I visited the regional fire and rescue service. Their pilots fly small aircraft through video goggles into damaged buildings, and their own workshop builds the aircraft. They are tendering for the bare frame of a four-rotor aircraft with 3-inch propellers, supplied as a kit without motors or electronics, 400 a year.

**Size and mass**
- 135 mm between diagonally opposite motors, for 76 mm propellers.
- The bare frame stows in a 160 × 140 × 40 mm tray.
- The aircraft is to weigh 170 g. Their equipment takes 137 g, which leaves 33 g for the frame.

**Equipment it must take**
- Motors with four M2 threads at 90° on a 9 or 12 mm circle, and a 4 mm shaft clip underneath. Each pulls up to 5 N.
- Flight board: M2 on a 20 mm square, or on a 25.5 to 26.5 mm square turned 45°.
- Video transmitter: M2 on a 20 mm square, or M1.6 on a 25.5 mm square.
- Camera 20 mm wide with M2 side screws. Its tilt is set by hand and must hold, it must be shielded from vibration, and it needs a guard against walls.
- GPS module, 17 × 12.5 × 5 mm.
- One video antenna with a 3 to 3.5 mm stem, and two receiver antennas in 2.8 to 3.2 mm straws, at right angles to each other.
- 70 g battery on a 15 mm strap, secure at full throttle.

They fly 20 to 40° nose-down. The GPS should see the sky and the video antenna should stand near upright at those angles.

**Use**
- A hard landing puts 50 N upward on one motor mount, or 50 N sideways on the camera's guard. Neither may leave a lasting bend.
- Crashed frames are handled bare-handed and filed on an ordinary bench, so nothing may shed fibres or splinters.
- Frames get wet and sooty and are wiped down.
- The frame must come apart on site with one hand tool.

# The design

**What the landing and the throttle ask**

Four motors at 5 N lift 170 g at 20 / (0.17 × 9.81) = 12 times its weight. The 70 g battery then presses with 0.07 × 9.81 × 12 = 8.2 N; I take 9 N. The 50 N knock is ten times one motor's thrust, so it sizes the arms.

**1. Motor places first**

The front motors sit at x = -40.6, y = ±54.1 mm and the rear ones at 40.8, ±53.6, measured from the flight board's centre. The diagonal is √(81.4² + 107.7²) = 135.0 mm. Neighbouring 76 mm propellers clear each other by 81.4 - 76 = 5.4 mm. The closest upright, a front standoff, is 2.9 mm from a disc in plan.

**2. Floor and arms in one plate**

Separate arms would let a crew replace just the bent one. With two screws each they add eight M2 screws of 0.31 g, or 2.5 g before any overlap, out of a 33 g budget. I make floor, arms and motor pads one plate, and accept that a bent arm costs the whole plate.

Each arm is a pair of 4.2 mm struts that spread from the pad. The alternative is one 8.4 mm arm, hollowed to 0.8 mm walls and a 0.35 mm skin. A knock on the pad's front or rear lobe twists it with 50 × 8.5 = 425 N mm. For that open section the shear is 425 × 0.8 / 1.12 = 304 MPa, at about the limit of strong aluminium. Two diverging struts take the twist largely by bending.

**3. Aluminium, because laminate sheds fibres**

Carbon laminate is the lighter choice, but it splinters when broken and gives off fibres when filed. I take aluminium 7075-T6, anodised.

Suppose the front cross strut carries the 50 N alone. The weakest section is where its groove begins, 26.1 mm from the motor axis: 50 × 26.1 / 4.06 mm³ = 320 MPa. 7075-T6 yields near 500 MPa. 6061-T6, at about 275 MPa, would stay bent.

**4. Weight comes out of the hidden faces**

A 3 mm sheet weighs 8.4 mg/mm², a 0.35 mm skin 1.0 mg/mm². So I pocket the floor and top plate from below and the camera plates from inside, leaving 0.8 mm walls. The cross struts' roots, the spars between them and the screw seats stay full depth. Motor pads are 2 mm thick, so M2 × 4 motor screws reach 2 mm into the motor.

Three of the motor's four threads are used, in slots that serve both bolt circles. The fourth lies where the struts run in.

**5. A stack that holds the camera plates without screws**

The floor is 3 mm, the standoffs 27 mm and the top plate 2 mm. With 2 mm screw heads on both sides that makes 36 mm.

The camera's guard is two upright 1.5 mm plates. Their tabs pass through 1.6 mm slots in floor and top plate, and the clamped stack traps them. Brackets would need more screws. The noses reach 12.8 mm ahead of the floor.

Soft TPU inserts plug an oval window in each plate. Their flanges stand 19.9 mm apart, so a 20 mm camera is lightly pinched. Friction is meant to hold its tilt.

**6. Antennas and GPS on one soft tail**

A metal tray would need its own screws and would shadow the antennas. One TPU piece slides over the rear standoffs instead.
- The GPS tray slopes 23° down to the rear, so it lies level at 23° nose-down.
- The video tube leans 30° back, the middle of the 20 to 40° range. At the receiver tubes' 38.5° it would still be 38.5 - 20 = 18.5° off upright at 20° nose-down.
- The receiver tubes splay 45° to each side, which puts them at right angles.
- Two silicone spacers, 7.6 mm long in a 7 mm gap, press the tail onto the floor.

**7. Battery, strap and leads**

The strap passes through a 17.6 × 5 mm slot in the top plate. The battery rests on a 1 mm treaded rubber pad. As a beam over 77 mm, the top plate sees 9 × 77 / 4 = 173 N mm, or 58 MPa at mid-span.

Motor leads are taped along the struts. A 13.2 × 5.8 mm window in the floor passes leads, and the GPS lead runs forward through the hollow tail. Aluminium conducts where its anodising is scratched, so boards need insulating mounts.

**Making, at 400 kits a year**
- Floor and top plate: milled from sheet, since stepped pockets rule out plain blanking. Holes and windows come first from above; then the plate is turned over for pockets and outline. Inside corners allow a 1.6 mm cutter.
- Camera plates: milled, one left and one right, because the pocket faces inward.
- Inserts: milled from 3 mm TPU sheet, with no mould.
- Tail: injection moulded in TPU between two side slides, then the three antenna bores are drilled in a jig. Printing needs no tool, but our printers do not run TPU, and a moulding has no layer lines across the flexing lip.
- Spacers: cut from silicone tube.
- Pad: rubber sheet, tread engraved and outline cut by laser.
- Bought: four knurled aluminium standoffs, 3.5 × 27 mm, tapped M2; eight M2 × 6 stainless socket screws with locking patch.

**Assembly and service**
1. Screw the standoffs to the floor from below, at 0.15 N m.
2. Push each insert into its camera plate from inside, then stand the plates in the floor.
3. Fit motors, boards and camera.
4. Push the tail down the rear standoffs, then the spacers. Fit the GPS module and antennas.
5. Lower the top plate. Its 1.1 mm lead-ins gather the tabs. Tighten four screws.
6. Stick on the pad, then fit propellers and battery.

Four screws free the top plate, the camera plates and the tail.

**Check against the brief**
One change called for below is not yet in the model: its pockets still have their 0.35 mm skins.
- Wheelbase and propellers: met, 135.0 mm and 5.4 mm between discs. The thinnest margin is at the top plate, whose edge clears the front discs by 1.0 mm in plan.
- Stowage: met, 143.4 × 125.2 × 36 mm.
- Mass 33 g: **missed**. I estimate 38 g, to be weighed, which makes the aircraft about 175 g. This is the price of avoiding laminate. I see no cheap way to take out the 5 g, so I ask the buyer: may the aircraft weigh 175 g, and slightly more if wider walls outweigh the skins they replace?
- Thrust of 5 N: met, a tenth of the knock's 320 MPa, so 32 MPa where 7075-T6 endures about 160 MPa in fatigue.
- 50 N on a motor mount: to be tested. The sum gives 320 MPa at the motor's axis, but 50 × 34.6 / 4.06 = 426 MPa in the same section for a blow on the outer lobe's tip, and the other lobes add twist. A harder crash leaves a permanent bend.
- 50 N on the camera's guard: to be tested.
- Battery: met for the plate's strength, 58 MPa; the strap's hold is to be tested.
- Motor, board and transmitter patterns: met. So is the 4 mm shaft clip, in a 4.2 mm hole. The transmitter's screws sit beside the 1 mm battery pad, so heads under the battery must be lower than that.
- Camera: width met, and M2 side screws pass the inserts' 2.1 mm slots. Tilt hold and damping to be tested. The guard's noses reach 16.6 mm ahead of the window's centre; whether the lens stays behind them must be checked with the buyer's camera.
- GPS: view of the sky met, at most 40 - 23 = 17° from level. Its pocket has no clearance, so the fit is to be tested.
- Antennas: right angle met. Video antenna near upright: met, at most 40 - 30 = 10° off at either end. Grip is to be tested, and so is the video tube's root, which has no fillet. In plan the receiver straws enter the rear propeller discs, at about 27 mm above the floor; whether the blades pass below them must be checked with the motors fitted.
- No fibres: met by the materials. No splinters: **missed**, since a torn 0.35 mm skin can leave sharp edges. Before release these skins must be cut away, leaving openings between walls wide enough to carry the knock, because crashed frames are picked up with bare hands; crushing sample plates has to show that the walls and the top plate's 0.6 mm grille ribs leave no sharp edges either. Still to be worked out are the width of those walls and what ties each screw seat and window rim to them.
- Wet use: anodised plates and stainless screws; to be tested.
- One tool: to be tested. A 1.5 mm hex key fits all eight frame screws, but the round standoffs have no flats and must be held by their knurl if they turn with a screw. The tail and its spacers cover the rear pair except at a scoop in front, so the test is whether fingertips hold them there against the locking patch.

design.py (build123d, millimetres) builds the pieces and their assembly, and ends with product, the parts list, where each made piece names the folder of its shop programs. Its other words: bodies: what moves as one, the first standing still; joins: how the copies of a body hold; order: each copy with the way it comes from, and how far; carries: the load of its use; yearly: how many are made in a year; spec: the ratings, loads, sizes and flows of such a product.

FILE: design.py
"""3-inch FPV quadcopter frame kit, 135 mm wheelbase, sold without motors or electronics.

+x runs from nose to tail; x = y = 0 is the middle of the flight board's hole pattern.
Outlines are lists of corners (x, y, radius); a symmetric one lists its y >= 0 half.
"""
import math

from build123d import *


# ---- Stack
FLOOR_T = 3.0
TOP_T = 2.0
CHEEK_T = 1.5  # camera plates
PAD_T = 1.0
STANDOFF_L = 27.0
STANDOFF_D = 3.5
FRONT_POST = (-32.5, 12.25)
REAR_POST = (44.5, 8.25)
EDGE_BREAK = 0.3
CUTTER_R = 0.8  # least inside radius of a routed edge
TIP_R = 0.3  # where two routed curves meet

# ---- Screws and standoffs: ISO 4762 M2 x 0.4, tightened to 0.15 N m
M2, M2_PITCH, M2_HOLE = 2.0, 0.4, 2.2
HEAD_D, HEAD_H, KEY_AF, KEY_DEPTH, SCREW_CHAMFER = 3.8, 2.0, 1.5, 1.1, 0.2
HEAD_FLUTES, FLUTE_R, FLUTE_DEPTH, FLUTE_L = 24, 0.6, 0.04, 1.4  # the heads' straight knurl
SCREW_L = 6.0  # 3 of thread above the floor and 4 below the top plate
THREAD_DEPTH = 6.0
TAP_DRILL, TAP_DRILL_DEPTH = M2 - M2_PITCH, 8.0
STANDOFF_CHAMFER, THREAD_LEAD = 0.2, 0.1
KNURL_AROUND, KNURL_ROWS, KNURL_PITCH = 10, 20, 1.2  # the standoffs' diamonds, in staggered rows
KNURL_PIT, KNURL_DEPTH = (1.9, 0.85), 0.2

# ---- Arms and motor pads
FRONT_MOTOR = (-40.6, 54.1)
REAR_MOTOR = (40.8, 53.6)  # 135 from the opposite front motor
STRUT_W = 4.2
BRACE_ANGLES = {FRONT_MOTOR: -43.8, REAR_MOTOR: 44.7}  # diagonal struts, from the x axis
MOTOR_CIRCLES = (9.0, 12.0)  # M2 bolt circles of 12xx to 14xx brushless motors
SHAFT_HOLE = 4.2  # clears the clip on the motor's shaft
MOTOR_THRUST = 5.0  # N, a 1404 motor on four cells
KNOCK = 50.0  # N, a hard landing of the 170 g aircraft on one motor pad or camera plate
LOBE_REACH, LOBE_R, LOBE_TAPER, LOBE_ROOT_R = 8.5, 2.5, 11.0, 3.0
PAD_SHOULDER = [(STRUT_W / 2, -4.6, 5), (LOBE_REACH, -1.7, LOBE_R)]  # from the cross strut to the end lobe
PAD_HEEL, PAD_NECK_ANGLE, PAD_NECK_R = (-LOBE_REACH, -1.0, 3), 70.0, 3.5  # from the inner lobe to the diagonal strut
FRONT_ROOT, REAR_ROOT = (15.5, 7), (13.6, 6)  # where the cross struts leave the floor: y, radius
FRONT_CROTCH, REAR_CROTCH = (15.8, 5.2), (12.8, 5.2)  # the same inside the arms
FRONT_FLANK = [(-30.8, 15.3, 3), (-28.2, 11.8, 3), (-18.6, 11.6, 6), (-15.8, 13.0, 5), (-9.3, 13.4, 4.8)]
REAR_FLANK, REAR_FLANK_ANGLE = (19.0, 10.3, 30), -28.0
APEX_R, FRONT_KNEE_R, REAR_KNEE_R = 1.7, 4.0, 2.7
BOSS_TIP, BOSS_ANGLES, BOSS_ROOT_R = (0, 21.6, 2.6), (25.0, -35.0), 1.7  # between the diagonal struts

# ---- Floor
BOARD_SQUARE = 20.0  # 20 x 20 flight board and video transmitter, M2
WHOOP_SQUARES = (25.5, 26.5)  # whoop-size flight boards, turned 45 degrees, M2
NOSE_X = -52.9
NOSE_CORNER = (NOSE_X, 15.0, 1.5)
NOSE_BAY = [(-44.0, 0, 9), (NOSE_X, 8.6, 1)]  # room for the camera's lower edge
FLOOR_TAIL = [(47.8, 10.4, 3.4), (47.8, 6.0, 3.4), (42.3, 0, 5)]
FRONT_WINDOW = [(-37.8, 0, 0), (-37.8, 5.2, 2.5), (-22.1, 6.7, 5.7), (-22.1, 0, 0)]
REAR_WINDOW = [(22.2, 0, 0), (22.2, 5.2, 4.6), (28.0, 5.2, 2), (31.4, 6.9, 6), (38.7, 4.9, 5.8), (38.7, 0, 0)]
STRAP_X, STRAP_L, STRAP_W = 13.9, 17.0, 3.0  # slots for a 15 mm strap
LEAD_WINDOW_X, LEAD_WINDOW = 13.1, (13.2, 5.8)  # leaves a web of 0.9 and a full seat for the board's rear screw
VENT_W, VENT_PITCH, VENT_FIRST, VENT_LEAN = 2.1, 3.3, -5.1, 16.0
VENT_RUNS = [(-4.9, 1.2), (-6.8, 4.2), (-4.6, 4.2), (-6.5, 5.2)]  # ends of the four slots, along their lean
VENT_TAIL, VENT_BEND_R, VENT_HOOK = (4.3, -10.4), 5.0, 170.0

# ---- Camera plates and their tabs
CHEEK_Y = 11.7
TAB_X, TAB_L = -41.9, 5.0
TAB_PLAY, TAB_TUCK = 0.1, 0.2  # across the slots; a tab reaches so far into their round ends
TAB_SLOT_W = CHEEK_T + TAB_PLAY
FLOOR_LEAD, TOP_LEAD = 0.3, 1.1  # lead-ins of the slots; the upper one catches a plate that leans by its play
NOTCH_X = -50.2  # rear face of the camera plates' nose tabs, which lie in open slots
RELIEF_OFF = 0.55
CHEEK_REAR_X, CHEEK_BROW_R = -35.5, 3.0
CHEEK_NOSE = [(-62.8, 22.4, 4), (-66.3, 10.0, 5), (-56.0, 0, 4)]
CHEEK_NOTCH = [(CHEEK_REAR_X, 8.3, 1), (-39.8, 12.2, 1), (CHEEK_REAR_X, 20.0, 1)]
CHEEK_HOLE_AT, CHEEK_HOLE = (-55.0, 5.1), 4.2
OVAL_AT, OVAL_TILT = (-49.1, 17.0), 30.0
OVAL_L, OVAL_W, OVAL_END_R = 15.4, 10.6, 4.1

# ---- Camera inserts: soft grommets for the M2 side screws of a 20 mm camera; rims count from the window's edge
FLANGE_T, FLANGE_RIM = 1.0, 1.6
NECK_L, NECK_LEAD = 2.0, 0.4
NECK_TIGHT = 0.05  # all round
CAMERA_SLOTS = [(0.7, 2.4), (-2.9, -2.3)]  # from the oval's centre
CAMERA_SLOT_L, CAMERA_SLOT_W, CAMERA_SLOT_TILT, CAMERA_SLOT_ARCH = 5.1, 2.1, -24.0, 0.15

# ---- Top plate
TOP_EDGE = [(-47.7, 0, 2), (-50.4, 7.9, 1.6), (NOSE_X, 9.1, 1.5), NOSE_CORNER,  # nose
            (-35.2, 15.1, 3), (-31.2, 15.9, 3.2), (-28.4, 12.6, 4),  # round the front standoff
            (-16.6, 12.1, 2.5), (-13.0, 15.8, 2.3), (-6.0, 8.8, 2), (6.0, 8.8, 2), (13.2, 16.2, 2.3), (16.8, 9.8, 2),  # ears and waist
            (46.2, 11.4, 2.5), (48.6, 7.2, 2), (41.9, 0, 5)]  # tail
EAR_SQUARE, EAR_HOLE = 25.5, 1.7  # 25.5 x 25.5 video transmitter, M1.6
NOSE_HOLES, NOSE_HOLE = [(-44.7, side * 6.7) for side in (-1, 1)], 3.8
CURVED_WINDOW = [(-39.2, 0, 9), (-41.4, 7.1, 1.4), (-36.5, 7.1, 1.4), (-34.3, 0, 14)]
FRONT_GRILLE = [(-28.2, 0, 1), (-32.3, 5.5, 0.8), (-15.2, 4.4, 1), (-12.5, 0, 2)]
REAR_GRILLE = [(12.5, 0, 2), (15.2, 4.4, 1), (39.8, 6.3, 0.8), (37.4, 0, 1)]
RIB_T, RIB_W, RIB_SWEEP = 0.6, 2.6, 27.0
FRONT_RIBS, REAR_RIBS = (16.4, 5.9, 2), (17.0, 6.6, 3)  # the first one's distance from the middle, pitch, number
PAD_SLOT_L, PAD_SLOT_W = 17.6, 5.0

# ---- Pockets in the plates' hidden faces, which bring aluminium near to the weight of carbon
WALL, SKIN = 0.8, 0.35
SEAT_D = 4.0  # stays solid under a screw's head
LEAST_POCKET, LEAST_FLOOR_POCKET = 1.0, 0.2  # mm2 that the cutter's axis sweeps
MOTOR_PAD_T, PAD_STEP = 2.0, 3.0  # the pads are thinned from this far inside the motors' axes
VENT_T = 1.5  # and so is the field of the vent
PAD_WALL = 0.8  # of full depth along a pad's step: it closes the struts' grooves and ties their walls into the pad
ROOT_Y, GROOVE_Y, GROOVE_END_W = 21.0, (28.0, 42.0), 1.7  # a cross strut is solid at its root; its groove widens outward
FRONT_SPAR = [(-47.9, 0), (-47.2, 10.1), (-47.2, 22.0), (-38.0, 22.0), (-33.0, 15.5), (-33.0, 10.5), (-37.0, 9.0),
              (-37.0, 0), (-39.4, 0), (-39.4, 10.1), (-45.5, 10.1), (-46.7, 0)]
REAR_SPAR = [(41.3, 0), (41.3, 6.0), (38.0, 14.0), (38.0, 22.0), (49.0, 22.0), (49.0, 0)]
FLOOR_RIBS = [((3.0, 18.8), (-12.0, 3.0), 1.4), ((-2.5, 19.8), (10.2, 5.0), 1.4),  # ends, width: a diamond between the diagonal struts
              ((-9.4, 21.0), (-4.5, 10.5), WALL), ((8.4, 19.0), (4.5, 11.5), WALL), ((-10.0, 10.0), (-12.5, 14.0), 1.6)]
CHEEK_SEAT = [(-54.0, 7.0), (-28.0, 7.0), (-28.0, 16.0), (-54.0, 16.0)]  # under the top plate, for a camera plate and a standoff
TOP_CHANNEL = [(-42.0, 7.9, CUTTER_R), (-42.0, 9.6, CUTTER_R), (-31.0, 9.6, 1), (-29.0, 11.5, 1.5), (-19.0, 11.3, 6), (-10.0, 7.9, 6), (10.0, 7.9, 10),
               (18.0, 9.0, 10), (41.2, 10.3, CUTTER_R), (41.2, 7.3, CUTTER_R), (16.0, 5.4, 10), (6.0, 3.3, 10), (-6.0, 3.3, 10), (-16.0, 5.4, 10),
               (-34.2, 6.5, 1), (-35.7, 7.9, 1)]  # along each rail of the top plate, between two unbroken walls
CHEEK_POCKET_X, CHEEK_POCKET_IN = (-51.0, -47.5), 0.3  # behind the solid nose, below and above; clear of the tabs' reliefs
CHEEK_HAUNCH = (2.5, 1.0)  # the rims widen so much from the rear tabs to the nose, below and above

# ---- Battery pad: one quarter, and its diamond tread
PAD_QUARTER = [(10.3, 8.2, 3), (13.0, 9.0, 3), (20.2, 9.4, 0.5), (20.2, 4.8, 0.5), *REAR_GRILLE[1::-1]]
TREAD_PITCH, TREAD_PIT, TREAD_DEPTH = 2.35, 1.1, 0.3
TREAD_GRIDS = [(17, 9), (18, 8)]  # two staggered grids: columns, rows

# ---- Tail mount, soft TPU: x from the rear standoffs, z from the floor's top face
SLEEVE_D, SLEEVE_L, BORE_LEAD = 6.5, 20.0, 0.3
SLEEVE_TIGHT = 0.1  # sleeves and spacers stretch over the knurl
SLEEVE_BORE = STANDOFF_D - SLEEVE_TIGHT
SPACER_SQUEEZE = 0.6  # by the top plate, so that the soft spacers hold the tail down
SPACER_L = STANDOFF_L - SLEEVE_L + SPACER_SQUEEZE
SCOOP_AT, SCOOP_R = (-5.8, 10.7), 6.7
BOOM_W = 2 * REAR_POST[1]
BOOM_FRONT, DECK_Z = 1.5, 12.0
TRAY_END, TRAY_SLOPE = (33.2, 5.2), 23.0
TRAY_CORNER, TRAY_OPEN = 1.5, 14.2
GPS_L, GPS_W, GPS_H = 17.0, 12.5, 5.0  # the GPS module, which fills its pocket
GPS_SUNK, ROOF_LAND = 0.4, 1.5  # its top below the rim; the roof lies this far on its front edge
TRAY_WALL, ROOF_T, ROOF_L = 1.5, 2.0, 4.3
LIP_W, LIP_REACH, LIP_PINCH = 7.0, 1.6, 0.2  # over the module's rear edge, and down onto it
LIP_PROUD = 0.6  # a ramp above the rim, thick enough to fill
TRAY_WINDOW_AT, TRAY_WINDOW = -7.6, (7.6, 8.0, 2.2)
WAIST, WAIST_FACET = (12.4, 6.0, 0), [(3.5, 0), (29.0, 0), (6.5, 10.5)]
HOLLOW, HOLLOW_H = [(0, 4.9, 0), (12.8, 4.6, 1)], 10.5  # between the legs
LOFT, LOFT_H = [(9.5, 4.2, 1), (13.4, 4.2, 1)], 14.0  # cores out the roof behind the tubes
LEAD_WAY, LEAD_WAY_H = [(11.0, 3.8, 0), (17.7, 3.8, 1)], 9.5  # from the GPS pocket into the hollow
CORE_DRAFT = 1.0
CROSS_HOLE_AT, CROSS_HOLE = (13.8, 4.3), (7.4, 4.6)
TUBE_HUB, VIDEO_LEAN, RADIO_LEAN, TUBE_SPLAY = (3.5, 0, 10.0), 30.0, 38.5, 45.0  # the video antenna is upright midway between 20 and 40 degrees nose-down
# Outside, length from the hub; the bore's mouth and its depth
VIDEO_TUBE = (8.0, 16.7, 3.4, 2.0, 2.7)  # springs open at its slit over an antenna stem of 3 to 3.5
RADIO_TUBE = (6.8, 15.0, 3.2, 7.0, 2.7)  # stretches over the end of an antenna straw of 2.8 to 3.2
TUBES = {0: VIDEO_TUBE, -TUBE_SPLAY: RADIO_TUBE, TUBE_SPLAY: RADIO_TUBE}
TUBE_SLIT, SLIT_DEPTH, TUBE_EDGE_R, DRILL_ANGLE = 1.4, 2.9, 0.7, 118
HIP_L, HIP_W, HIP_FOOT = 5.5, 6.0, 6.0  # the roof runs on up to the video tube

UP = (0, 0, 1)
FLOOR_Z = HEAD_H  # the frame stands on its four lower screw heads
FLOOR_TOP = FLOOR_Z + FLOOR_T
TOP_Z = FLOOR_TOP + STANDOFF_L
POSTS = [(x, side * y) for x, y in (FRONT_POST, REAR_POST) for side in (-1, 1)]
MOTORS = [(x, side * y) for x, y in (FRONT_MOTOR, REAR_MOTOR) for side in (-1, 1)]


def rounded(corners):
    """A closed outline through corners (x, y, radius), with a tangent arc in each corner."""
    arcs = []
    for before, (x, y, radius), after in zip([corners[-1], *corners], corners, [*corners[1:], corners[0]]):
        at = Vector(x, y)
        a, b = (Vector(*before[:2]) - at).normalized(), (Vector(*after[:2]) - at).normalized()
        half = math.radians(a.get_angle(b)) / 2
        if radius:
            back = radius / math.tan(half)
            arcs.append((at + a * back, at + (a + b).normalized() * (radius / math.sin(half) - radius), at + b * back))
        elif a.cross(b).length > 1e-9:
            arcs.append((at,))
    with BuildSketch() as outline:
        with BuildLine():
            for arc, following in zip(arcs, [*arcs[1:], arcs[0]]):
                if len(arc) == 3:
                    ThreePointArc(*arc)
                if (following[0] - arc[-1]).length > 1e-6:
                    Line(arc[-1], following[0])
        make_face()
    return outline.sketch


def both_sides(half):
    return half + [(x, -y, r) for x, y, r in reversed(half) if y]


def four_arcs(a, b, joint):
    """An outline through (+-a, 0) and (0, +-b) whose arcs meet at joint and its mirror images."""
    with BuildSketch() as shape:
        with BuildLine():
            for s in (-1, 1):
                ThreePointArc((s * joint.X, -joint.Y), (s * a, 0), (s * joint.X, joint.Y))
                ThreePointArc((-joint.X, s * joint.Y), (0, s * b), (joint.X, s * joint.Y))
        make_face()
    return shape.sketch


def square(side):
    return [(x * side / 2, y * side / 2) for x, y in ((-1, -1), (1, -1), (1, 1), (-1, 1))]


def sharp_corners(sketch):
    """The vertices of a sketch at which its outline has a kink."""
    ends = [(edge @ t, edge % t) for edge in sketch.edges() for t in (0, 1)]
    ways = [(vertex, [way for at, way in ends if (at - Vector(vertex)).length < 1e-4]) for vertex in sketch.vertices()]
    return [vertex for vertex, (a, b) in ways if a.cross(b).length > 0.05]


def meet(p, p_angle, q, q_angle):
    """Where a line through p crosses a line through q; angles from the x axis."""
    a, b = math.radians(p_angle), math.radians(q_angle)
    run = ((q[0] - p[0]) * math.sin(b) - (q[1] - p[1]) * math.cos(b)) / math.sin(b - a)
    return p[0] + run * math.cos(a), p[1] + run * math.sin(a)


def brace_edge(motor, side):
    """A point and the angle of a diagonal strut's outer (1) or inner (-1) edge."""
    (x, y), angle = motor, BRACE_ANGLES[motor]
    return (x, y + side * STRUT_W / 2 / math.cos(math.radians(angle))), angle


def motor_pad(motor):
    """Corners of a three-lobed pad, from its cross strut round to its diagonal strut."""
    taper = math.tan(math.radians(LOBE_TAPER))
    apex = LOBE_REACH - LOBE_R + LOBE_R / math.sin(math.radians(LOBE_TAPER))
    root, cheek = apex * taper / (1 + taper), (apex - LOBE_REACH) * taper
    lobes = [(LOBE_REACH, cheek, LOBE_R), (root, root, LOBE_ROOT_R), (0, apex, LOBE_R), (-root, root, LOBE_ROOT_R), (-LOBE_REACH, cheek, LOBE_R)]
    out = math.copysign(1, motor[0])
    corners = [(motor[0] + out * x, motor[1] + y, r) for x, y, r in (*PAD_SHOULDER, *lobes, PAD_HEEL)]
    return corners + [(*meet(*brace_edge(motor, 1), corners[-1], -out * PAD_NECK_ANGLE), PAD_NECK_R)]


def floor_outline():
    front_boss, rear_boss = ((*meet(*brace_edge(motor, 1), BOSS_TIP, angle), BOSS_ROOT_R) for motor, angle in zip((FRONT_MOTOR, REAR_MOTOR), BOSS_ANGLES))
    return rounded(both_sides([
        *NOSE_BAY, NOSE_CORNER, (FRONT_MOTOR[0] - STRUT_W / 2, *FRONT_ROOT), *motor_pad(FRONT_MOTOR), front_boss, BOSS_TIP,
        rear_boss, *reversed(motor_pad(REAR_MOTOR)), (REAR_MOTOR[0] + STRUT_W / 2, *REAR_ROOT), *FLOOR_TAIL]))


def arm_windows():
    """The four open triangles between the struts."""
    front_x, rear_x = FRONT_MOTOR[0] + STRUT_W / 2, REAR_MOTOR[0] - STRUT_W / 2
    front, rear = brace_edge(FRONT_MOTOR, -1), brace_edge(REAR_MOTOR, -1)
    with BuildSketch() as windows:
        add(rounded([(*meet(*front, (front_x, 0), 90), APEX_R), (front_x, *FRONT_CROTCH), *FRONT_FLANK, (*meet(*front, FRONT_FLANK[-1], 90), FRONT_KNEE_R)]))
        add(rounded([(*meet(*rear, (rear_x, 0), 90), APEX_R), (rear_x, *REAR_CROTCH), REAR_FLANK, (*meet(*rear, REAR_FLANK, REAR_FLANK_ANGLE), REAR_KNEE_R)]))
        mirror(about=Plane.XZ)
    return windows.sketch


def vent():
    """Two branched slots that interlock under the flight board."""
    a, b, c, d = ([(VENT_FIRST + k * VENT_PITCH, y) for y in run] for k, run in enumerate(VENT_RUNS))
    with BuildLine() as keel:
        FilletPolyline(a[1], a[0], VENT_TAIL, radius=VENT_BEND_R)
    with BuildLine() as hook:
        Line(*c)
        CenterArc(b[1], VENT_PITCH, 0, VENT_HOOK)
    with BuildSketch() as slots:
        for centre_line in (keel.wire(), hook.wire(), Edge.make_line(*b), Edge.make_line(c[0], d[0]), Edge.make_line(*d)):
            SlotArc(centre_line, VENT_W)
    return slots.sketch.rotate(Axis.Z, -VENT_LEAN)


def tab_slots():
    """For each camera plate, one closed slot and one that opens through the nose."""
    with BuildSketch() as slots:
        with Locations((0, -CHEEK_Y), (0, CHEEK_Y)):
            SlotCenterPoint((TAB_X, 0), (TAB_X + TAB_L / 2 - TAB_TUCK, 0), TAB_SLOT_W)
            SlotCenterPoint((NOSE_X, 0), (NOTCH_X - TAB_TUCK, 0), TAB_SLOT_W)
    return slots.sketch


def tab_leads(z, lead):
    """Funnels of 45 degrees over the tab slots, from a face at z; lead is negative under a plate's top face."""
    with BuildPart() as funnels:
        for slot in tab_slots().faces():
            with BuildSketch(Plane.XY.offset(z)):
                offset(slot, abs(lead), mode=Mode.ADD)
            extrude(amount=lead, taper=45)
    return funnels.part


def motor_slot():
    """Two screw holes that run into each other, one on each bolt circle."""
    off, r = (MOTOR_CIRCLES[1] - MOTOR_CIRCLES[0]) / 4, M2_HOLE / 2
    waist = Vector(0, math.sqrt((r + TIP_R) ** 2 - off ** 2))
    joint = waist + (Vector(off, 0) - waist).normalized() * TIP_R
    return four_arcs(off + r, waist.Y - TIP_R, joint)


def floor_windows():
    with BuildSketch() as windows:
        for window in (FRONT_WINDOW, REAR_WINDOW):
            add(rounded(both_sides(window)))
        with Locations((-STRAP_X, 0), (STRAP_X, 0)):
            SlotOverall(STRAP_L, STRAP_W, rotation=90)
        with Locations((LEAD_WINDOW_X, 0)):
            SlotOverall(*LEAD_WINDOW, rotation=90)
        add(vent())
        near, far = (side / math.sqrt(2) for side in WHOOP_SQUARES)
        with PolarLocations((near + far) / 2, 4):
            SlotCenterToCenter(far - near, M2_HOLE)
        fillet(sharp_corners(windows), TIP_R)
        for x, y in MOTORS:
            with Locations((x, y)):
                with PolarLocations(sum(MOTOR_CIRCLES) / 4, 3, 0 if y > 0 else 180, 270):
                    add(motor_slot())
    return windows.sketch


def pockets(outline, openings, solid, least=LEAST_POCKET):
    """What a cutter reaches that stays a wall away from the outline and the openings, and clear of the solid places."""
    with BuildSketch() as reach:
        offset(outline, -WALL - CUTTER_R, mode=Mode.ADD)
        for sketches, away in ((openings, WALL), (solid, 0)):
            for face in [face for sketch in sketches for face in sketch.faces()]:
                offset(face, away + CUTTER_R, mode=Mode.SUBTRACT)
    with BuildSketch() as cut:
        for face in reach.faces().filter_by(lambda f: f.area > least):
            offset(face, CUTTER_R, mode=Mode.ADD)
    return cut.sketch


def discs(d, places):
    with BuildSketch() as shapes:
        with Locations(*places):
            Circle(d / 2)
    return shapes.sketch


def left_and_right(*outlines):
    return [rounded([(x, side * y, 0) for x, y in corners]) for corners in outlines for side in (-1, 1)]


def rib(start, end, width):
    with BuildSketch() as shape:
        SlotArc(Edge.make_line(start, end), width)
    return shape.sketch


def pad_fields(inside):
    """Over the motor pads, from so far inside the motors' axes."""
    reach = LOBE_REACH + LOBE_R
    with BuildSketch() as fields:
        with Locations(*[(x, y - inside) for x, y in (FRONT_MOTOR, REAR_MOTOR)]):
            RectangleRounded(2 * reach, inside + reach, 2 * CUTTER_R, align=(Align.CENTER, Align.MIN))
        mirror(about=Plane.XZ)
    return fields.sketch


def floor_solid():
    """Pads with their cross walls and shoulders, screw seats, the spars that tie the cross struts across the floor, the struts' roots, and the ribs."""
    (near, far), edge = GROOVE_Y, STRUT_W / 2
    root = [(0, ROOT_Y), (edge, ROOT_Y), (edge, far), (edge - WALL, far), (GROOVE_END_W / 2, near), (0, near)]
    roots = [[(x + side * across, y) for across, y in root] for x, _ in (FRONT_MOTOR, REAR_MOTOR) for side in (-1, 1)]
    shoulders = [[(x + math.copysign(across, x), along) for across, along in ((edge - WALL, far), (LOBE_REACH, far), (LOBE_REACH, y), (edge - WALL, y))]
                 for x, y in (FRONT_MOTOR, REAR_MOTOR)]
    ribs = [rib((x0, side * y0), (x1, side * y1), width) for (x0, y0), (x1, y1), width in FLOOR_RIBS for side in (-1, 1)]
    return [pad_fields(PAD_STEP + PAD_WALL), discs(SEAT_D, POSTS + square(BOARD_SQUARE)), *left_and_right(FRONT_SPAR, REAR_SPAR, *roots, *shoulders), *ribs]


def floor_pockets():
    return pockets(floor_outline(), [arm_windows(), floor_windows(), tab_slots(), discs(SHAFT_HOLE, MOTORS)], floor_solid(), LEAST_FLOOR_POCKET)


def vent_field():
    """All that lies inside the diamond of ribs."""
    slots = floor_windows().faces().filter_by(lambda f: f.center().length > BOARD_SQUARE / 2)
    return pockets(floor_outline(), [arm_windows(), *slots], floor_solid()).faces().sort_by_distance((0, 0, 0))[0]


def make_bottom_plate():
    with BuildPart() as plate:
        with BuildSketch():
            add(floor_outline())
            add(arm_windows(), mode=Mode.SUBTRACT)
        extrude(amount=FLOOR_T)
        chamfer(plate.faces().sort_by(Axis.Z)[-1].edges(), EDGE_BREAK)
        extrude(floor_windows(), amount=FLOOR_T, dir=UP, mode=Mode.SUBTRACT)
        extrude(tab_slots(), amount=FLOOR_T, dir=UP, mode=Mode.SUBTRACT)  # the closed ones
        add(tab_leads(FLOOR_T, -FLOOR_LEAD), mode=Mode.SUBTRACT)
        for field, left in ((vent_field(), VENT_T), (floor_pockets(), SKIN), (pad_fields(PAD_STEP), MOTOR_PAD_T)):
            extrude(field, amount=FLOOR_T - left, dir=UP, mode=Mode.SUBTRACT)
        with Locations(*MOTORS):
            Hole(SHAFT_HOLE / 2)
        with Locations(*POSTS, *square(BOARD_SQUARE)):
            Hole(M2_HOLE / 2)
    return plate.part


def grille_gaps(grille, ribs, way):
    """Corners of the gaps between the chevron ribs of a grille; way: -1 ahead of the pad, 1 behind it."""
    (x0, y0, _), (x1, y1, _) = grille[1:3]
    side = ((x0, y0), math.degrees(math.atan2(y1 - y0, x1 - x0)))
    edges, (first, pitch, number) = [grille[:2]], ribs
    for x in sorted(way * (first + k * pitch + back) for k in range(number) for back in (0, RIB_W)):
        edges.append([(x, 0, CUTTER_R), (*meet(*side, (x, 0), 90 - way * RIB_SWEEP), CUTTER_R)])
    edges.append(grille[:1:-1])
    return [both_sides(front + rear[::-1]) for front, rear in zip(edges[::2], edges[1::2])]


def top_outline():
    return rounded(both_sides(TOP_EDGE))


def top_windows():
    with BuildSketch() as windows:
        add(rounded(both_sides(CURVED_WINDOW)))
        SlotOverall(PAD_SLOT_L, PAD_SLOT_W)
    return windows.sketch


def grilles():
    with BuildSketch() as recesses:
        for grille in (FRONT_GRILLE, REAR_GRILLE):
            add(rounded(both_sides(grille)))
    return recesses.sketch


def rib_gaps():
    with BuildSketch() as gaps:
        for corners in grille_gaps(FRONT_GRILLE, FRONT_RIBS, -1) + grille_gaps(REAR_GRILLE, REAR_RIBS, 1):
            add(rounded(corners))
    return gaps.sketch


def top_pockets():
    """Two long channels, and the bays that are left between the windows."""
    with BuildSketch() as channels:
        add(rounded(TOP_CHANNEL))
        mirror(about=Plane.XZ)
    openings = [channels.sketch, top_windows(), grilles(), discs(NOSE_HOLE, NOSE_HOLES), discs(M2_HOLE, square(BOARD_SQUARE)), discs(EAR_HOLE, square(EAR_SQUARE))]
    return channels.sketch + pockets(top_outline(), openings, [discs(SLEEVE_D, POSTS[2:]), *left_and_right(CHEEK_SEAT)])


def make_top_plate():
    with BuildPart() as plate:
        with BuildSketch():
            add(top_outline())
            for cut in (top_windows(), rib_gaps(), tab_slots()):
                add(cut, mode=Mode.SUBTRACT)
        extrude(amount=TOP_T)
        with BuildSketch(Plane.XY.offset(RIB_T)):
            add(grilles())
        extrude(amount=TOP_T, mode=Mode.SUBTRACT)
        extrude(top_pockets(), amount=TOP_T - SKIN, dir=UP, mode=Mode.SUBTRACT)
        add(tab_leads(0, TOP_LEAD), mode=Mode.SUBTRACT)
        with Locations(*POSTS, *square(BOARD_SQUARE)):
            Hole(M2_HOLE / 2)
        with Locations(*square(EAR_SQUARE)):
            Hole(EAR_HOLE / 2)
        with Locations(*NOSE_HOLES):
            Hole(NOSE_HOLE / 2)
    return plate.part


def oval(grow=0.0):
    """The camera window: an oval of four tangent arcs."""
    a, b, end_r = OVAL_L / 2 + grow, OVAL_W / 2 + grow, OVAL_END_R + grow
    side_r = ((a - end_r) ** 2 + b ** 2 - end_r ** 2) / (2 * (b - end_r))
    joint = Vector(a - end_r, 0) + Vector(a - end_r, side_r - b).normalized() * end_r
    return four_arcs(a, b, joint).rotate(Axis.Z, OVAL_TILT)


def cheek_outline():
    """x as in the frame, y up from the floor's underside."""
    low, high = FLOOR_T, FLOOR_T + STANDOFF_L
    top, tab_front, tab_rear = high + TOP_T, TAB_X - TAB_L / 2, TAB_X + TAB_L / 2
    with BuildSketch() as outline:
        add(rounded([
            (NOTCH_X, high, 0), (NOTCH_X, top, TIP_R), (NOSE_X, top, CHEEK_BROW_R), *CHEEK_NOSE, (NOTCH_X, 0, TIP_R), (NOTCH_X, low, 0),
            (tab_front, low, 0), (tab_front, 0, TIP_R), (tab_rear, 0, TIP_R), (tab_rear, low, 0),  # lower tab
            (CHEEK_REAR_X, low, TIP_R), *CHEEK_NOTCH, (CHEEK_REAR_X, high, TIP_R),
            (tab_rear, high, 0), (tab_rear, top, TIP_R), (tab_front, top, TIP_R), (tab_front, high, 0)]))
        # Dog-bone reliefs at the tabs' roots let the shoulders seat
        roots = (NOTCH_X + RELIEF_OFF, tab_front - RELIEF_OFF, tab_rear + RELIEF_OFF)
        with Locations(*[(x, y) for x in roots for y in (low - RELIEF_OFF, high + RELIEF_OFF)]):
            Circle(CUTTER_R, mode=Mode.SUBTRACT)
        fillet(sharp_corners(outline), TIP_R)
    return outline.sketch


def cheek_pocket():
    low, high = FLOOR_T + CHEEK_POCKET_IN, FLOOR_T + STANDOFF_L - CHEEK_POCKET_IN
    field = rounded([(CHEEK_POCKET_X[0], low + CHEEK_HAUNCH[0], 0), (TAB_X, low, 0), (CHEEK_REAR_X, low, 0), *CHEEK_NOTCH,
                     (CHEEK_REAR_X, high, 0), (TAB_X, high, 0), (CHEEK_POCKET_X[1], high - CHEEK_HAUNCH[1], 0)])
    return pockets(field, [Pos(*OVAL_AT) * oval()], [])


def make_left_camera_plate():
    """Its pocketed face, at z = 0, looks at the camera."""
    with BuildPart() as plate:
        with BuildSketch():
            add(cheek_outline())
            with Locations(OVAL_AT):
                add(oval(), mode=Mode.SUBTRACT)
        extrude(amount=CHEEK_T)
        extrude(cheek_pocket(), amount=CHEEK_T - SKIN, dir=UP, mode=Mode.SUBTRACT)
        with Locations(CHEEK_HOLE_AT):
            Hole(CHEEK_HOLE / 2)
    return plate.part


def make_right_camera_plate():
    with BuildPart() as plate:
        add(mirror(make_left_camera_plate(), Plane.XY.offset(CHEEK_T / 2), mode=Mode.PRIVATE))
    return plate.part


def camera_slots():
    run = (CAMERA_SLOT_L - CAMERA_SLOT_W) / 2
    with BuildSketch() as slots:
        with Locations(*CAMERA_SLOTS):
            SlotArc(Edge.make_three_point_arc((-run, 0), (0, CAMERA_SLOT_ARCH), (run, 0)), CAMERA_SLOT_W, rotation=CAMERA_SLOT_TILT)
    return slots.sketch


def make_left_insert():
    """The flange lies below z = 0, where the camera bears on it; above it the neck, which plugs the camera plate's window."""
    with BuildPart() as insert:
        extrude(oval(FLANGE_RIM), amount=-FLANGE_T, dir=UP)
        extrude(oval(NECK_TIGHT), amount=NECK_L, dir=UP)
        chamfer(insert.edges().group_by(Axis.Z)[-1], NECK_LEAD)
        extrude(camera_slots(), amount=NECK_L, both=True, mode=Mode.SUBTRACT)
    return insert.part


def make_right_insert():
    with BuildPart() as insert:
        add(mirror(make_left_insert(), Plane.XY, mode=Mode.PRIVATE))
    return insert.part


def make_standoff():
    """Diamond knurled, and tapped M2 at both ends."""
    with BuildPart() as pit:
        with BuildSketch(Plane.YZ):
            length, width = KNURL_PIT
            Polygon((0, -length / 2), (width / 2, 0), (0, length / 2), (-width / 2, 0), align=None)
        loft([*pit.pending_faces, Vertex(-KNURL_DEPTH, 0, 0)], ruled=True)
    with BuildPart() as standoff:
        Cylinder(STANDOFF_D / 2, STANDOFF_L, align=(Align.CENTER, Align.CENTER, Align.MIN))
        chamfer(standoff.edges().filter_by(GeomType.CIRCLE), STANDOFF_CHAMFER)
        rows = [Location((0, 0, STANDOFF_L / 2 + (k - (KNURL_ROWS - 1) / 2) * KNURL_PITCH), k % 2 * 180 / KNURL_AROUND) for k in range(KNURL_ROWS)]
        with Locations(*rows):
            with PolarLocations(STANDOFF_D / 2, KNURL_AROUND, 90 / KNURL_AROUND):
                add(pit.part, mode=Mode.SUBTRACT)
        with BuildSketch(Plane.XZ):
            point = TAP_DRILL / 2 / math.tan(math.radians(DRILL_ANGLE / 2))
            bore = [(0, 0), (M2 / 2 + THREAD_LEAD, 0), (M2 / 2, THREAD_LEAD), (M2 / 2, THREAD_DEPTH),
                    (TAP_DRILL / 2, THREAD_DEPTH), (TAP_DRILL / 2, TAP_DRILL_DEPTH), (0, TAP_DRILL_DEPTH + point)]
            Polygon(*bore, align=None)
            Polygon(*[(r, STANDOFF_L - z) for r, z in reversed(bore)], align=None)
        revolve(axis=Axis.Z, mode=Mode.SUBTRACT)
    return standoff.part


def make_tail_spacer():
    """A piece of soft tube, at its free length."""
    with BuildPart() as spacer:
        Cylinder(SLEEVE_D / 2, SPACER_L, align=(Align.CENTER, Align.CENTER, Align.MIN))
        Hole(SLEEVE_BORE / 2)
    return spacer.part


def tube_plane(splay):
    """Square to an antenna tube, at the hub where the three tubes meet."""
    lean = RADIO_LEAN if splay else VIDEO_LEAN
    way = Vector(0, 0, 1).rotate(Axis.X, splay).rotate(Axis.Y, lean)
    return Plane(TUBE_HUB, x_dir=Vector(1, 0, 0).rotate(Axis.Y, lean), z_dir=way)


def tray_plane():
    """The tray's rim, from its rear edge."""
    return Plane(Pos(TRAY_END[0], 0, TRAY_END[1]) * Rot(0, TRAY_SLOPE, 0))


def on_tray(along, up):
    point = tray_plane().from_local_coords((along, 0, up))
    return point.X, point.Z


def tail_hollow():
    """Open below and ahead; the antenna bores, the cross hole and the GPS pocket open into it."""
    with BuildPart() as hollow:
        for plan, height in ((HOLLOW, HOLLOW_H), (LOFT, LOFT_H), (LEAD_WAY, LEAD_WAY_H)):
            inward = height * math.tan(math.radians(CORE_DRAFT))
            middle = (plan[0][0] + plan[1][0]) / 2
            for z, less in ((0, 0), (height, inward)):
                with BuildSketch(Plane.XY.offset(z)):
                    add(rounded(both_sides([(x - math.copysign(less, x - middle), y - less, r) for x, y, r in plan])))
            loft(ruled=True)
    return hollow.part


def gps_pocket():
    """The module goes in nose first under the roof; the rear wall stretches until the lip snaps over it."""
    rear, front, top = -TRAY_WALL, -TRAY_WALL - GPS_L, -GPS_SUNK
    ceiling = on_tray(front + ROOF_LAND, top)
    with BuildPart() as pocket:
        with BuildSketch(Plane.XZ):
            Polygon(on_tray(front, top), on_tray(front, top - GPS_H), on_tray(rear, top - GPS_H),
                    meet(ceiling, 0, on_tray(rear, 0), 90 - TRAY_SLOPE), ceiling, align=None)
        extrude(amount=GPS_W / 2, both=True)
    return pocket.part


def tray_window():
    """Its front wall stands square to the tray, its rear wall leans the other way for draft."""
    length, width, radius = TRAY_WINDOW
    above = 1 - GPS_SUNK - GPS_H
    front = meet(on_tray(TRAY_WINDOW_AT - length / 2, above), 90 - TRAY_SLOPE, (0, 0), 0)[0]
    rear = meet(on_tray(TRAY_WINDOW_AT + length / 2, above), 90 + CORE_DRAFT, (0, 0), 0)[0]
    with BuildPart() as window:
        with BuildSketch():
            with Locations(((front + rear) / 2, 0)):
                RectangleRounded(rear - front, width + 2 * GPS_H * math.tan(math.radians(CORE_DRAFT)), radius)
        with BuildSketch(tray_plane().offset(above)):
            with Locations((TRAY_WINDOW_AT, 0)):
                RectangleRounded(*TRAY_WINDOW)
        loft(ruled=True)
    return window.part


def tail_body():
    """The tail mount before its antenna tubes are bored."""
    sleeves = [(0, -REAR_POST[1]), (0, REAR_POST[1])]
    roof_rear = -TRAY_OPEN - ROOF_T
    eave, ridge = on_tray(roof_rear - ROOF_L, ROOF_T), on_tray(roof_rear - ROOF_L - HIP_L, ROOF_T)
    hip_foot = (HIP_FOOT, DECK_Z)
    with BuildPart() as tail:
        # Boom and tray, with clipped rear corners, a waist under each side and a hipped roof
        with BuildSketch(Plane.XZ):
            Polygon((BOOM_FRONT, 0), meet(TRAY_END, 90 - TRAY_SLOPE, (0, 0), 0), TRAY_END, on_tray(-TRAY_OPEN, 0),
                    on_tray(roof_rear, ROOF_T), ridge, hip_foot, (BOOM_FRONT, DECK_Z), align=None)
        extrude(amount=BOOM_W / 2, both=True)
        chamfer(tail.faces().sort_by(Axis.X)[-1].edges().filter_by(lambda e: abs(e.center().Y) > 1), TRAY_CORNER)
        for side in (-1, 1):
            for facet, (x, y, z) in ((WAIST_FACET, WAIST), ((hip_foot, eave, ridge), (ridge[0], HIP_W / 2, ridge[1]))):
                flank = Wire.make_polygon([(u, side * BOOM_W / 2, v) for u, v in facet])
                add(Solid.make_loft([flank, Vertex(x, side * y, z)], ruled=True), mode=Mode.SUBTRACT)
        # Antenna tubes
        for splay, (outside, length, *_) in TUBES.items():
            with BuildSketch(tube_plane(splay)):
                Circle(outside / 2)
            extrude(amount=length)
            mouth = tube_plane(splay).offset(length).origin
            fillet(tail.edges().filter_by(GeomType.CIRCLE).sort_by(lambda e: (e.arc_center - mouth).length)[0], TUBE_EDGE_R)
        split(bisect_by=Plane.YZ.offset(BOOM_FRONT))
        # Sleeves that are scooped out at the front, and the cross hole for a T antenna
        with BuildSketch():
            with Locations(*sleeves):
                Circle(SLEEVE_D / 2)
        extrude(amount=SLEEVE_L)
        with Locations(*sleeves):
            Hole(SLEEVE_BORE / 2)
        chamfer(tail.edges().filter_by(GeomType.CIRCLE).group_by(Axis.Z)[0].group_by(SortBy.RADIUS)[0], BORE_LEAD)
        with BuildSketch(Plane.XZ):
            with Locations(SCOOP_AT):
                Circle(SCOOP_R)
            with Locations(CROSS_HOLE_AT):
                Ellipse(CROSS_HOLE[0] / 2, CROSS_HOLE[1] / 2, rotation=-TRAY_SLOPE / 2)
        extrude(amount=BOOM_W, both=True, mode=Mode.SUBTRACT)
        for room in (tail_hollow(), gps_pocket(), tray_window()):
            add(room, mode=Mode.SUBTRACT)
        outside, length = VIDEO_TUBE[:2]
        with BuildSketch(tube_plane(0).offset(length)):
            with Locations((-outside / 2, 0)):
                Rectangle(2 * SLIT_DEPTH, TUBE_SLIT)
        extrude(amount=-length - outside / 4, mode=Mode.SUBTRACT)
        # Lip on the rear wall
        with BuildSketch(Plane.XZ):
            tip = -TRAY_WALL - LIP_REACH
            lip = [(0, 0), (-TRAY_WALL, LIP_PROUD), (tip, 0), (tip, -GPS_SUNK - LIP_PINCH), (-TRAY_WALL, -GPS_SUNK)]
            Polygon(*[on_tray(*corner) for corner in lip], align=None)
        extrude(amount=LIP_W / 2, both=True)
    return tail.part


def make_tail_mount():
    with BuildPart() as tail:
        add(tail_body())
        for splay, (_, length, mouth, depth, throat) in TUBES.items():
            with Locations(tube_plane(splay).offset(length)):
                Cylinder(mouth / 2, depth, align=(Align.CENTER, Align.CENTER, Align.MAX), mode=Mode.SUBTRACT)
            with Locations(tube_plane(splay).offset(length - depth)):
                CounterSinkHole(throat / 2, mouth / 2, length - depth + 1, DRILL_ANGLE)
    return tail.part


def pad_outline():
    half = [(-x, y, r) for x, y, r in reversed(PAD_QUARTER)] + PAD_QUARTER
    with BuildSketch() as outline:
        add(rounded(both_sides(half)))
        SlotOverall(PAD_SLOT_L, PAD_SLOT_W, mode=Mode.SUBTRACT)
    return outline.sketch


def make_battery_pad():
    with BuildPart() as pad:
        extrude(pad_outline(), amount=PAD_T, dir=UP)
        with BuildSketch(Plane.XY.offset(PAD_T)):
            for columns, rows in TREAD_GRIDS:
                with GridLocations(TREAD_PITCH, TREAD_PITCH, columns, rows):
                    Rectangle(TREAD_PIT, TREAD_PIT, rotation=45)
        extrude(amount=-TREAD_DEPTH, mode=Mode.SUBTRACT)
    return pad.part


def make_screw():
    with BuildPart() as screw:
        Cylinder(HEAD_D / 2, HEAD_H, align=(Align.CENTER, Align.CENTER, Align.MIN))
        Cylinder(M2 / 2, SCREW_L, align=(Align.CENTER, Align.CENTER, Align.MAX))
        ends = screw.edges().filter_by(GeomType.CIRCLE).sort_by(Axis.Z)
        chamfer([ends[0], ends[-1]], SCREW_CHAMFER)
        with BuildSketch(Plane.XY.offset(HEAD_H)):
            RegularPolygon(KEY_AF / 2, 6, major_radius=False)
        extrude(amount=-KEY_DEPTH, mode=Mode.SUBTRACT)
        with PolarLocations(HEAD_D / 2 + FLUTE_R - FLUTE_DEPTH, HEAD_FLUTES, 180 / HEAD_FLUTES):
            Cylinder(FLUTE_R, FLUTE_L, align=(Align.CENTER, Align.CENTER, Align.MIN), mode=Mode.SUBTRACT)
    return screw.part

if __name__ == "__main__":
    standoff, spacer, screw = make_standoff(), make_tail_spacer(), make_screw()
    upright, inner_y = Rot(90, 0, 0), CHEEK_Y - CHEEK_T / 2
    assembly = Compound(children=[
        Pos(0, 0, FLOOR_Z) * make_bottom_plate(),  # Bottom plate-1
        *[Pos(x, y, FLOOR_TOP) * standoff for x, y in POSTS],  # Standoff
        *[Pos(x, y, FLOOR_Z) * Rot(180, 0, 0) * screw for x, y in POSTS],  # Bottom screw
        Pos(0, -inner_y, FLOOR_Z) * upright * make_left_camera_plate(),  # Left camera plate-1
        Pos(0, inner_y + CHEEK_T, FLOOR_Z) * upright * make_right_camera_plate(),  # Right camera plate-1
        Pos(OVAL_AT[0], -inner_y, FLOOR_Z + OVAL_AT[1]) * upright * make_left_insert(),  # Left insert-1
        Pos(OVAL_AT[0], inner_y, FLOOR_Z + OVAL_AT[1]) * upright * make_right_insert(),  # Right insert-1
        Pos(REAR_POST[0], 0, FLOOR_TOP) * make_tail_mount(),  # Tail mount-1
        *[Pos(x, y, FLOOR_TOP + SLEEVE_L) * spacer for x, y in POSTS[2:]],  # Tail spacer
        Pos(0, 0, TOP_Z) * make_top_plate(),  # Top plate-1
        *[Pos(x, y, TOP_Z + TOP_T) * screw for x, y in POSTS],  # Top screw
        Pos(0, 0, TOP_Z + TOP_T) * make_battery_pad(),  # Battery pad-1
    ])

PLATE = {"material": "aluminium 7075-T6", "finish": "#504f59 anodised"}
INSERT = {"material": "TPU", "finish": "#f0181e plastic"}
LOCKED = "A2 with thread-locking patch"
STANDOFF_THREADS = [{"male": False, "d": M2, "pitch": M2_PITCH, "from": [0, 0, a], "to": [0, 0, b]} for a, b in ((0, THREAD_DEPTH), (STANDOFF_L, STANDOFF_L - THREAD_DEPTH))]

product = {
    "name": "3-inch FPV quadcopter frame, 135 mm",
    "yearly": 400,
    "pieces": {
        "Bottom plate": {"folder": "bottom_plate", **PLATE},
        "Top plate": {"folder": "top_plate", **PLATE},
        "Left camera plate": {"folder": "left_camera_plate", **PLATE},
        "Right camera plate": {"folder": "right_camera_plate", **PLATE},
        "Left insert": {"folder": "left_insert", **INSERT},
        "Right insert": {"folder": "right_insert", **INSERT},
        "Tail mount": {"folder": "tail_mount", "material": "TPU", "finish": "black plastic"},  # 95A, moulded; the shop's printer takes no TPU
        "Tail spacer": {"folder": "tail_spacer", "material": "silicone", "finish": "black plastic"},
        "Standoff": {"bought": f"knurled round standoff M2 female-female {STANDOFF_D:g} x {STANDOFF_L:g}", "material": "aluminium 6061-T6", "finish": "black anodised", "threads": STANDOFF_THREADS},
        "Battery pad": {"folder": "battery_pad", "material": "rubber", "finish": "black rubber"},
        "Top screw": {"bought": f"ISO4762 M2x{SCREW_L:g} {LOCKED}", "finish": "stainless steel"},
        "Bottom screw": {"bought": f"ISO4762 M2x{SCREW_L:g} {LOCKED}", "finish": "stainless steel"},
    },
    "bodies": {"frame": ["Bottom plate-1"]},
    "joins": [
        ["Left insert-1", "Left camera plate-1", "press"],
        ["Right insert-1", "Right camera plate-1", "press"],
        ["Tail mount-1", "Standoff-3", "press"],
        ["Tail mount-1", "Standoff-4", "press"],
        ["Tail spacer-1", "Standoff-3", "press"],
        ["Tail spacer-2", "Standoff-4", "press"],
        ["Battery pad-1", "Top plate-1", "glue"],  # the pad is self-adhesive
    ],
    "order": [
        {"put": ["Bottom plate-1"]},
        {"put": [f"Standoff-{n}" for n in (1, 2, 3, 4)], "from": [0, 0, 1], "travel": 10},
        {"put": [f"Bottom screw-{n}" for n in (1, 2, 3, 4)], "from": [0, 0, -1], "travel": 12},
        {"group": "left cheek", "steps": [{"put": ["Left camera plate-1"]}, {"put": ["Left insert-1"], "from": [0, 1, 0], "travel": 6}]},
        {"put": ["@left cheek"], "from": [0, 0, 1], "travel": 35},
        {"group": "right cheek", "steps": [{"put": ["Right camera plate-1"]}, {"put": ["Right insert-1"], "from": [0, -1, 0], "travel": 6}]},
        {"put": ["@right cheek"], "from": [0, 0, 1], "travel": 35},
        {"put": ["Tail mount-1"], "from": [0, 0, 1], "travel": 32},
        {"put": ["Tail spacer-1", "Tail spacer-2"], "from": [0, 0, 1], "travel": 12},
        {"put": ["Top plate-1"], "from": [0, 0, 1], "travel": 10},
        {"put": [f"Top screw-{n}" for n in (1, 2, 3, 4)], "from": [0, 0, 1], "travel": 10},
        {"put": ["Battery pad-1"], "from": [0, 0, 1], "travel": 10},
    ],
    # The kit is rigid and has no drives, boards or cables: the builder bolts his own to the pads, the floor and the ears.
    "carries": [{"on": ["Battery pad-1"], "newtons": 9}],  # a 4-cell 600 mAh pack of 70 g, at 12 times its weight under full thrust
    "spec": {
        "grams": 33,
        "mates": [["Bottom plate-1", f"holes {BOARD_SQUARE:g}"], ["Top plate-1", f"holes {BOARD_SQUARE:g}"], ["Top plate-1", f"holes {EAR_SQUARE:g}"]],
        "loads": [*[{"on": "Bottom plate-1", "newtons": MOTOR_THRUST, "way": UP, "at": [x, y, FLOOR_TOP]} for x, y in MOTORS],
                  *[{"on": "Bottom plate-1", "newtons": KNOCK, "way": UP, "at": [x, y, FLOOR_TOP - MOTOR_PAD_T]} for x, y in (FRONT_MOTOR, REAR_MOTOR)],
                  {"on": "Left camera plate-1", "newtons": KNOCK, "way": [0, 1, 0], "at": [CHEEK_NOSE[0][0], -CHEEK_Y, FLOOR_Z + CHEEK_NOSE[1][1]]}],
    },
}
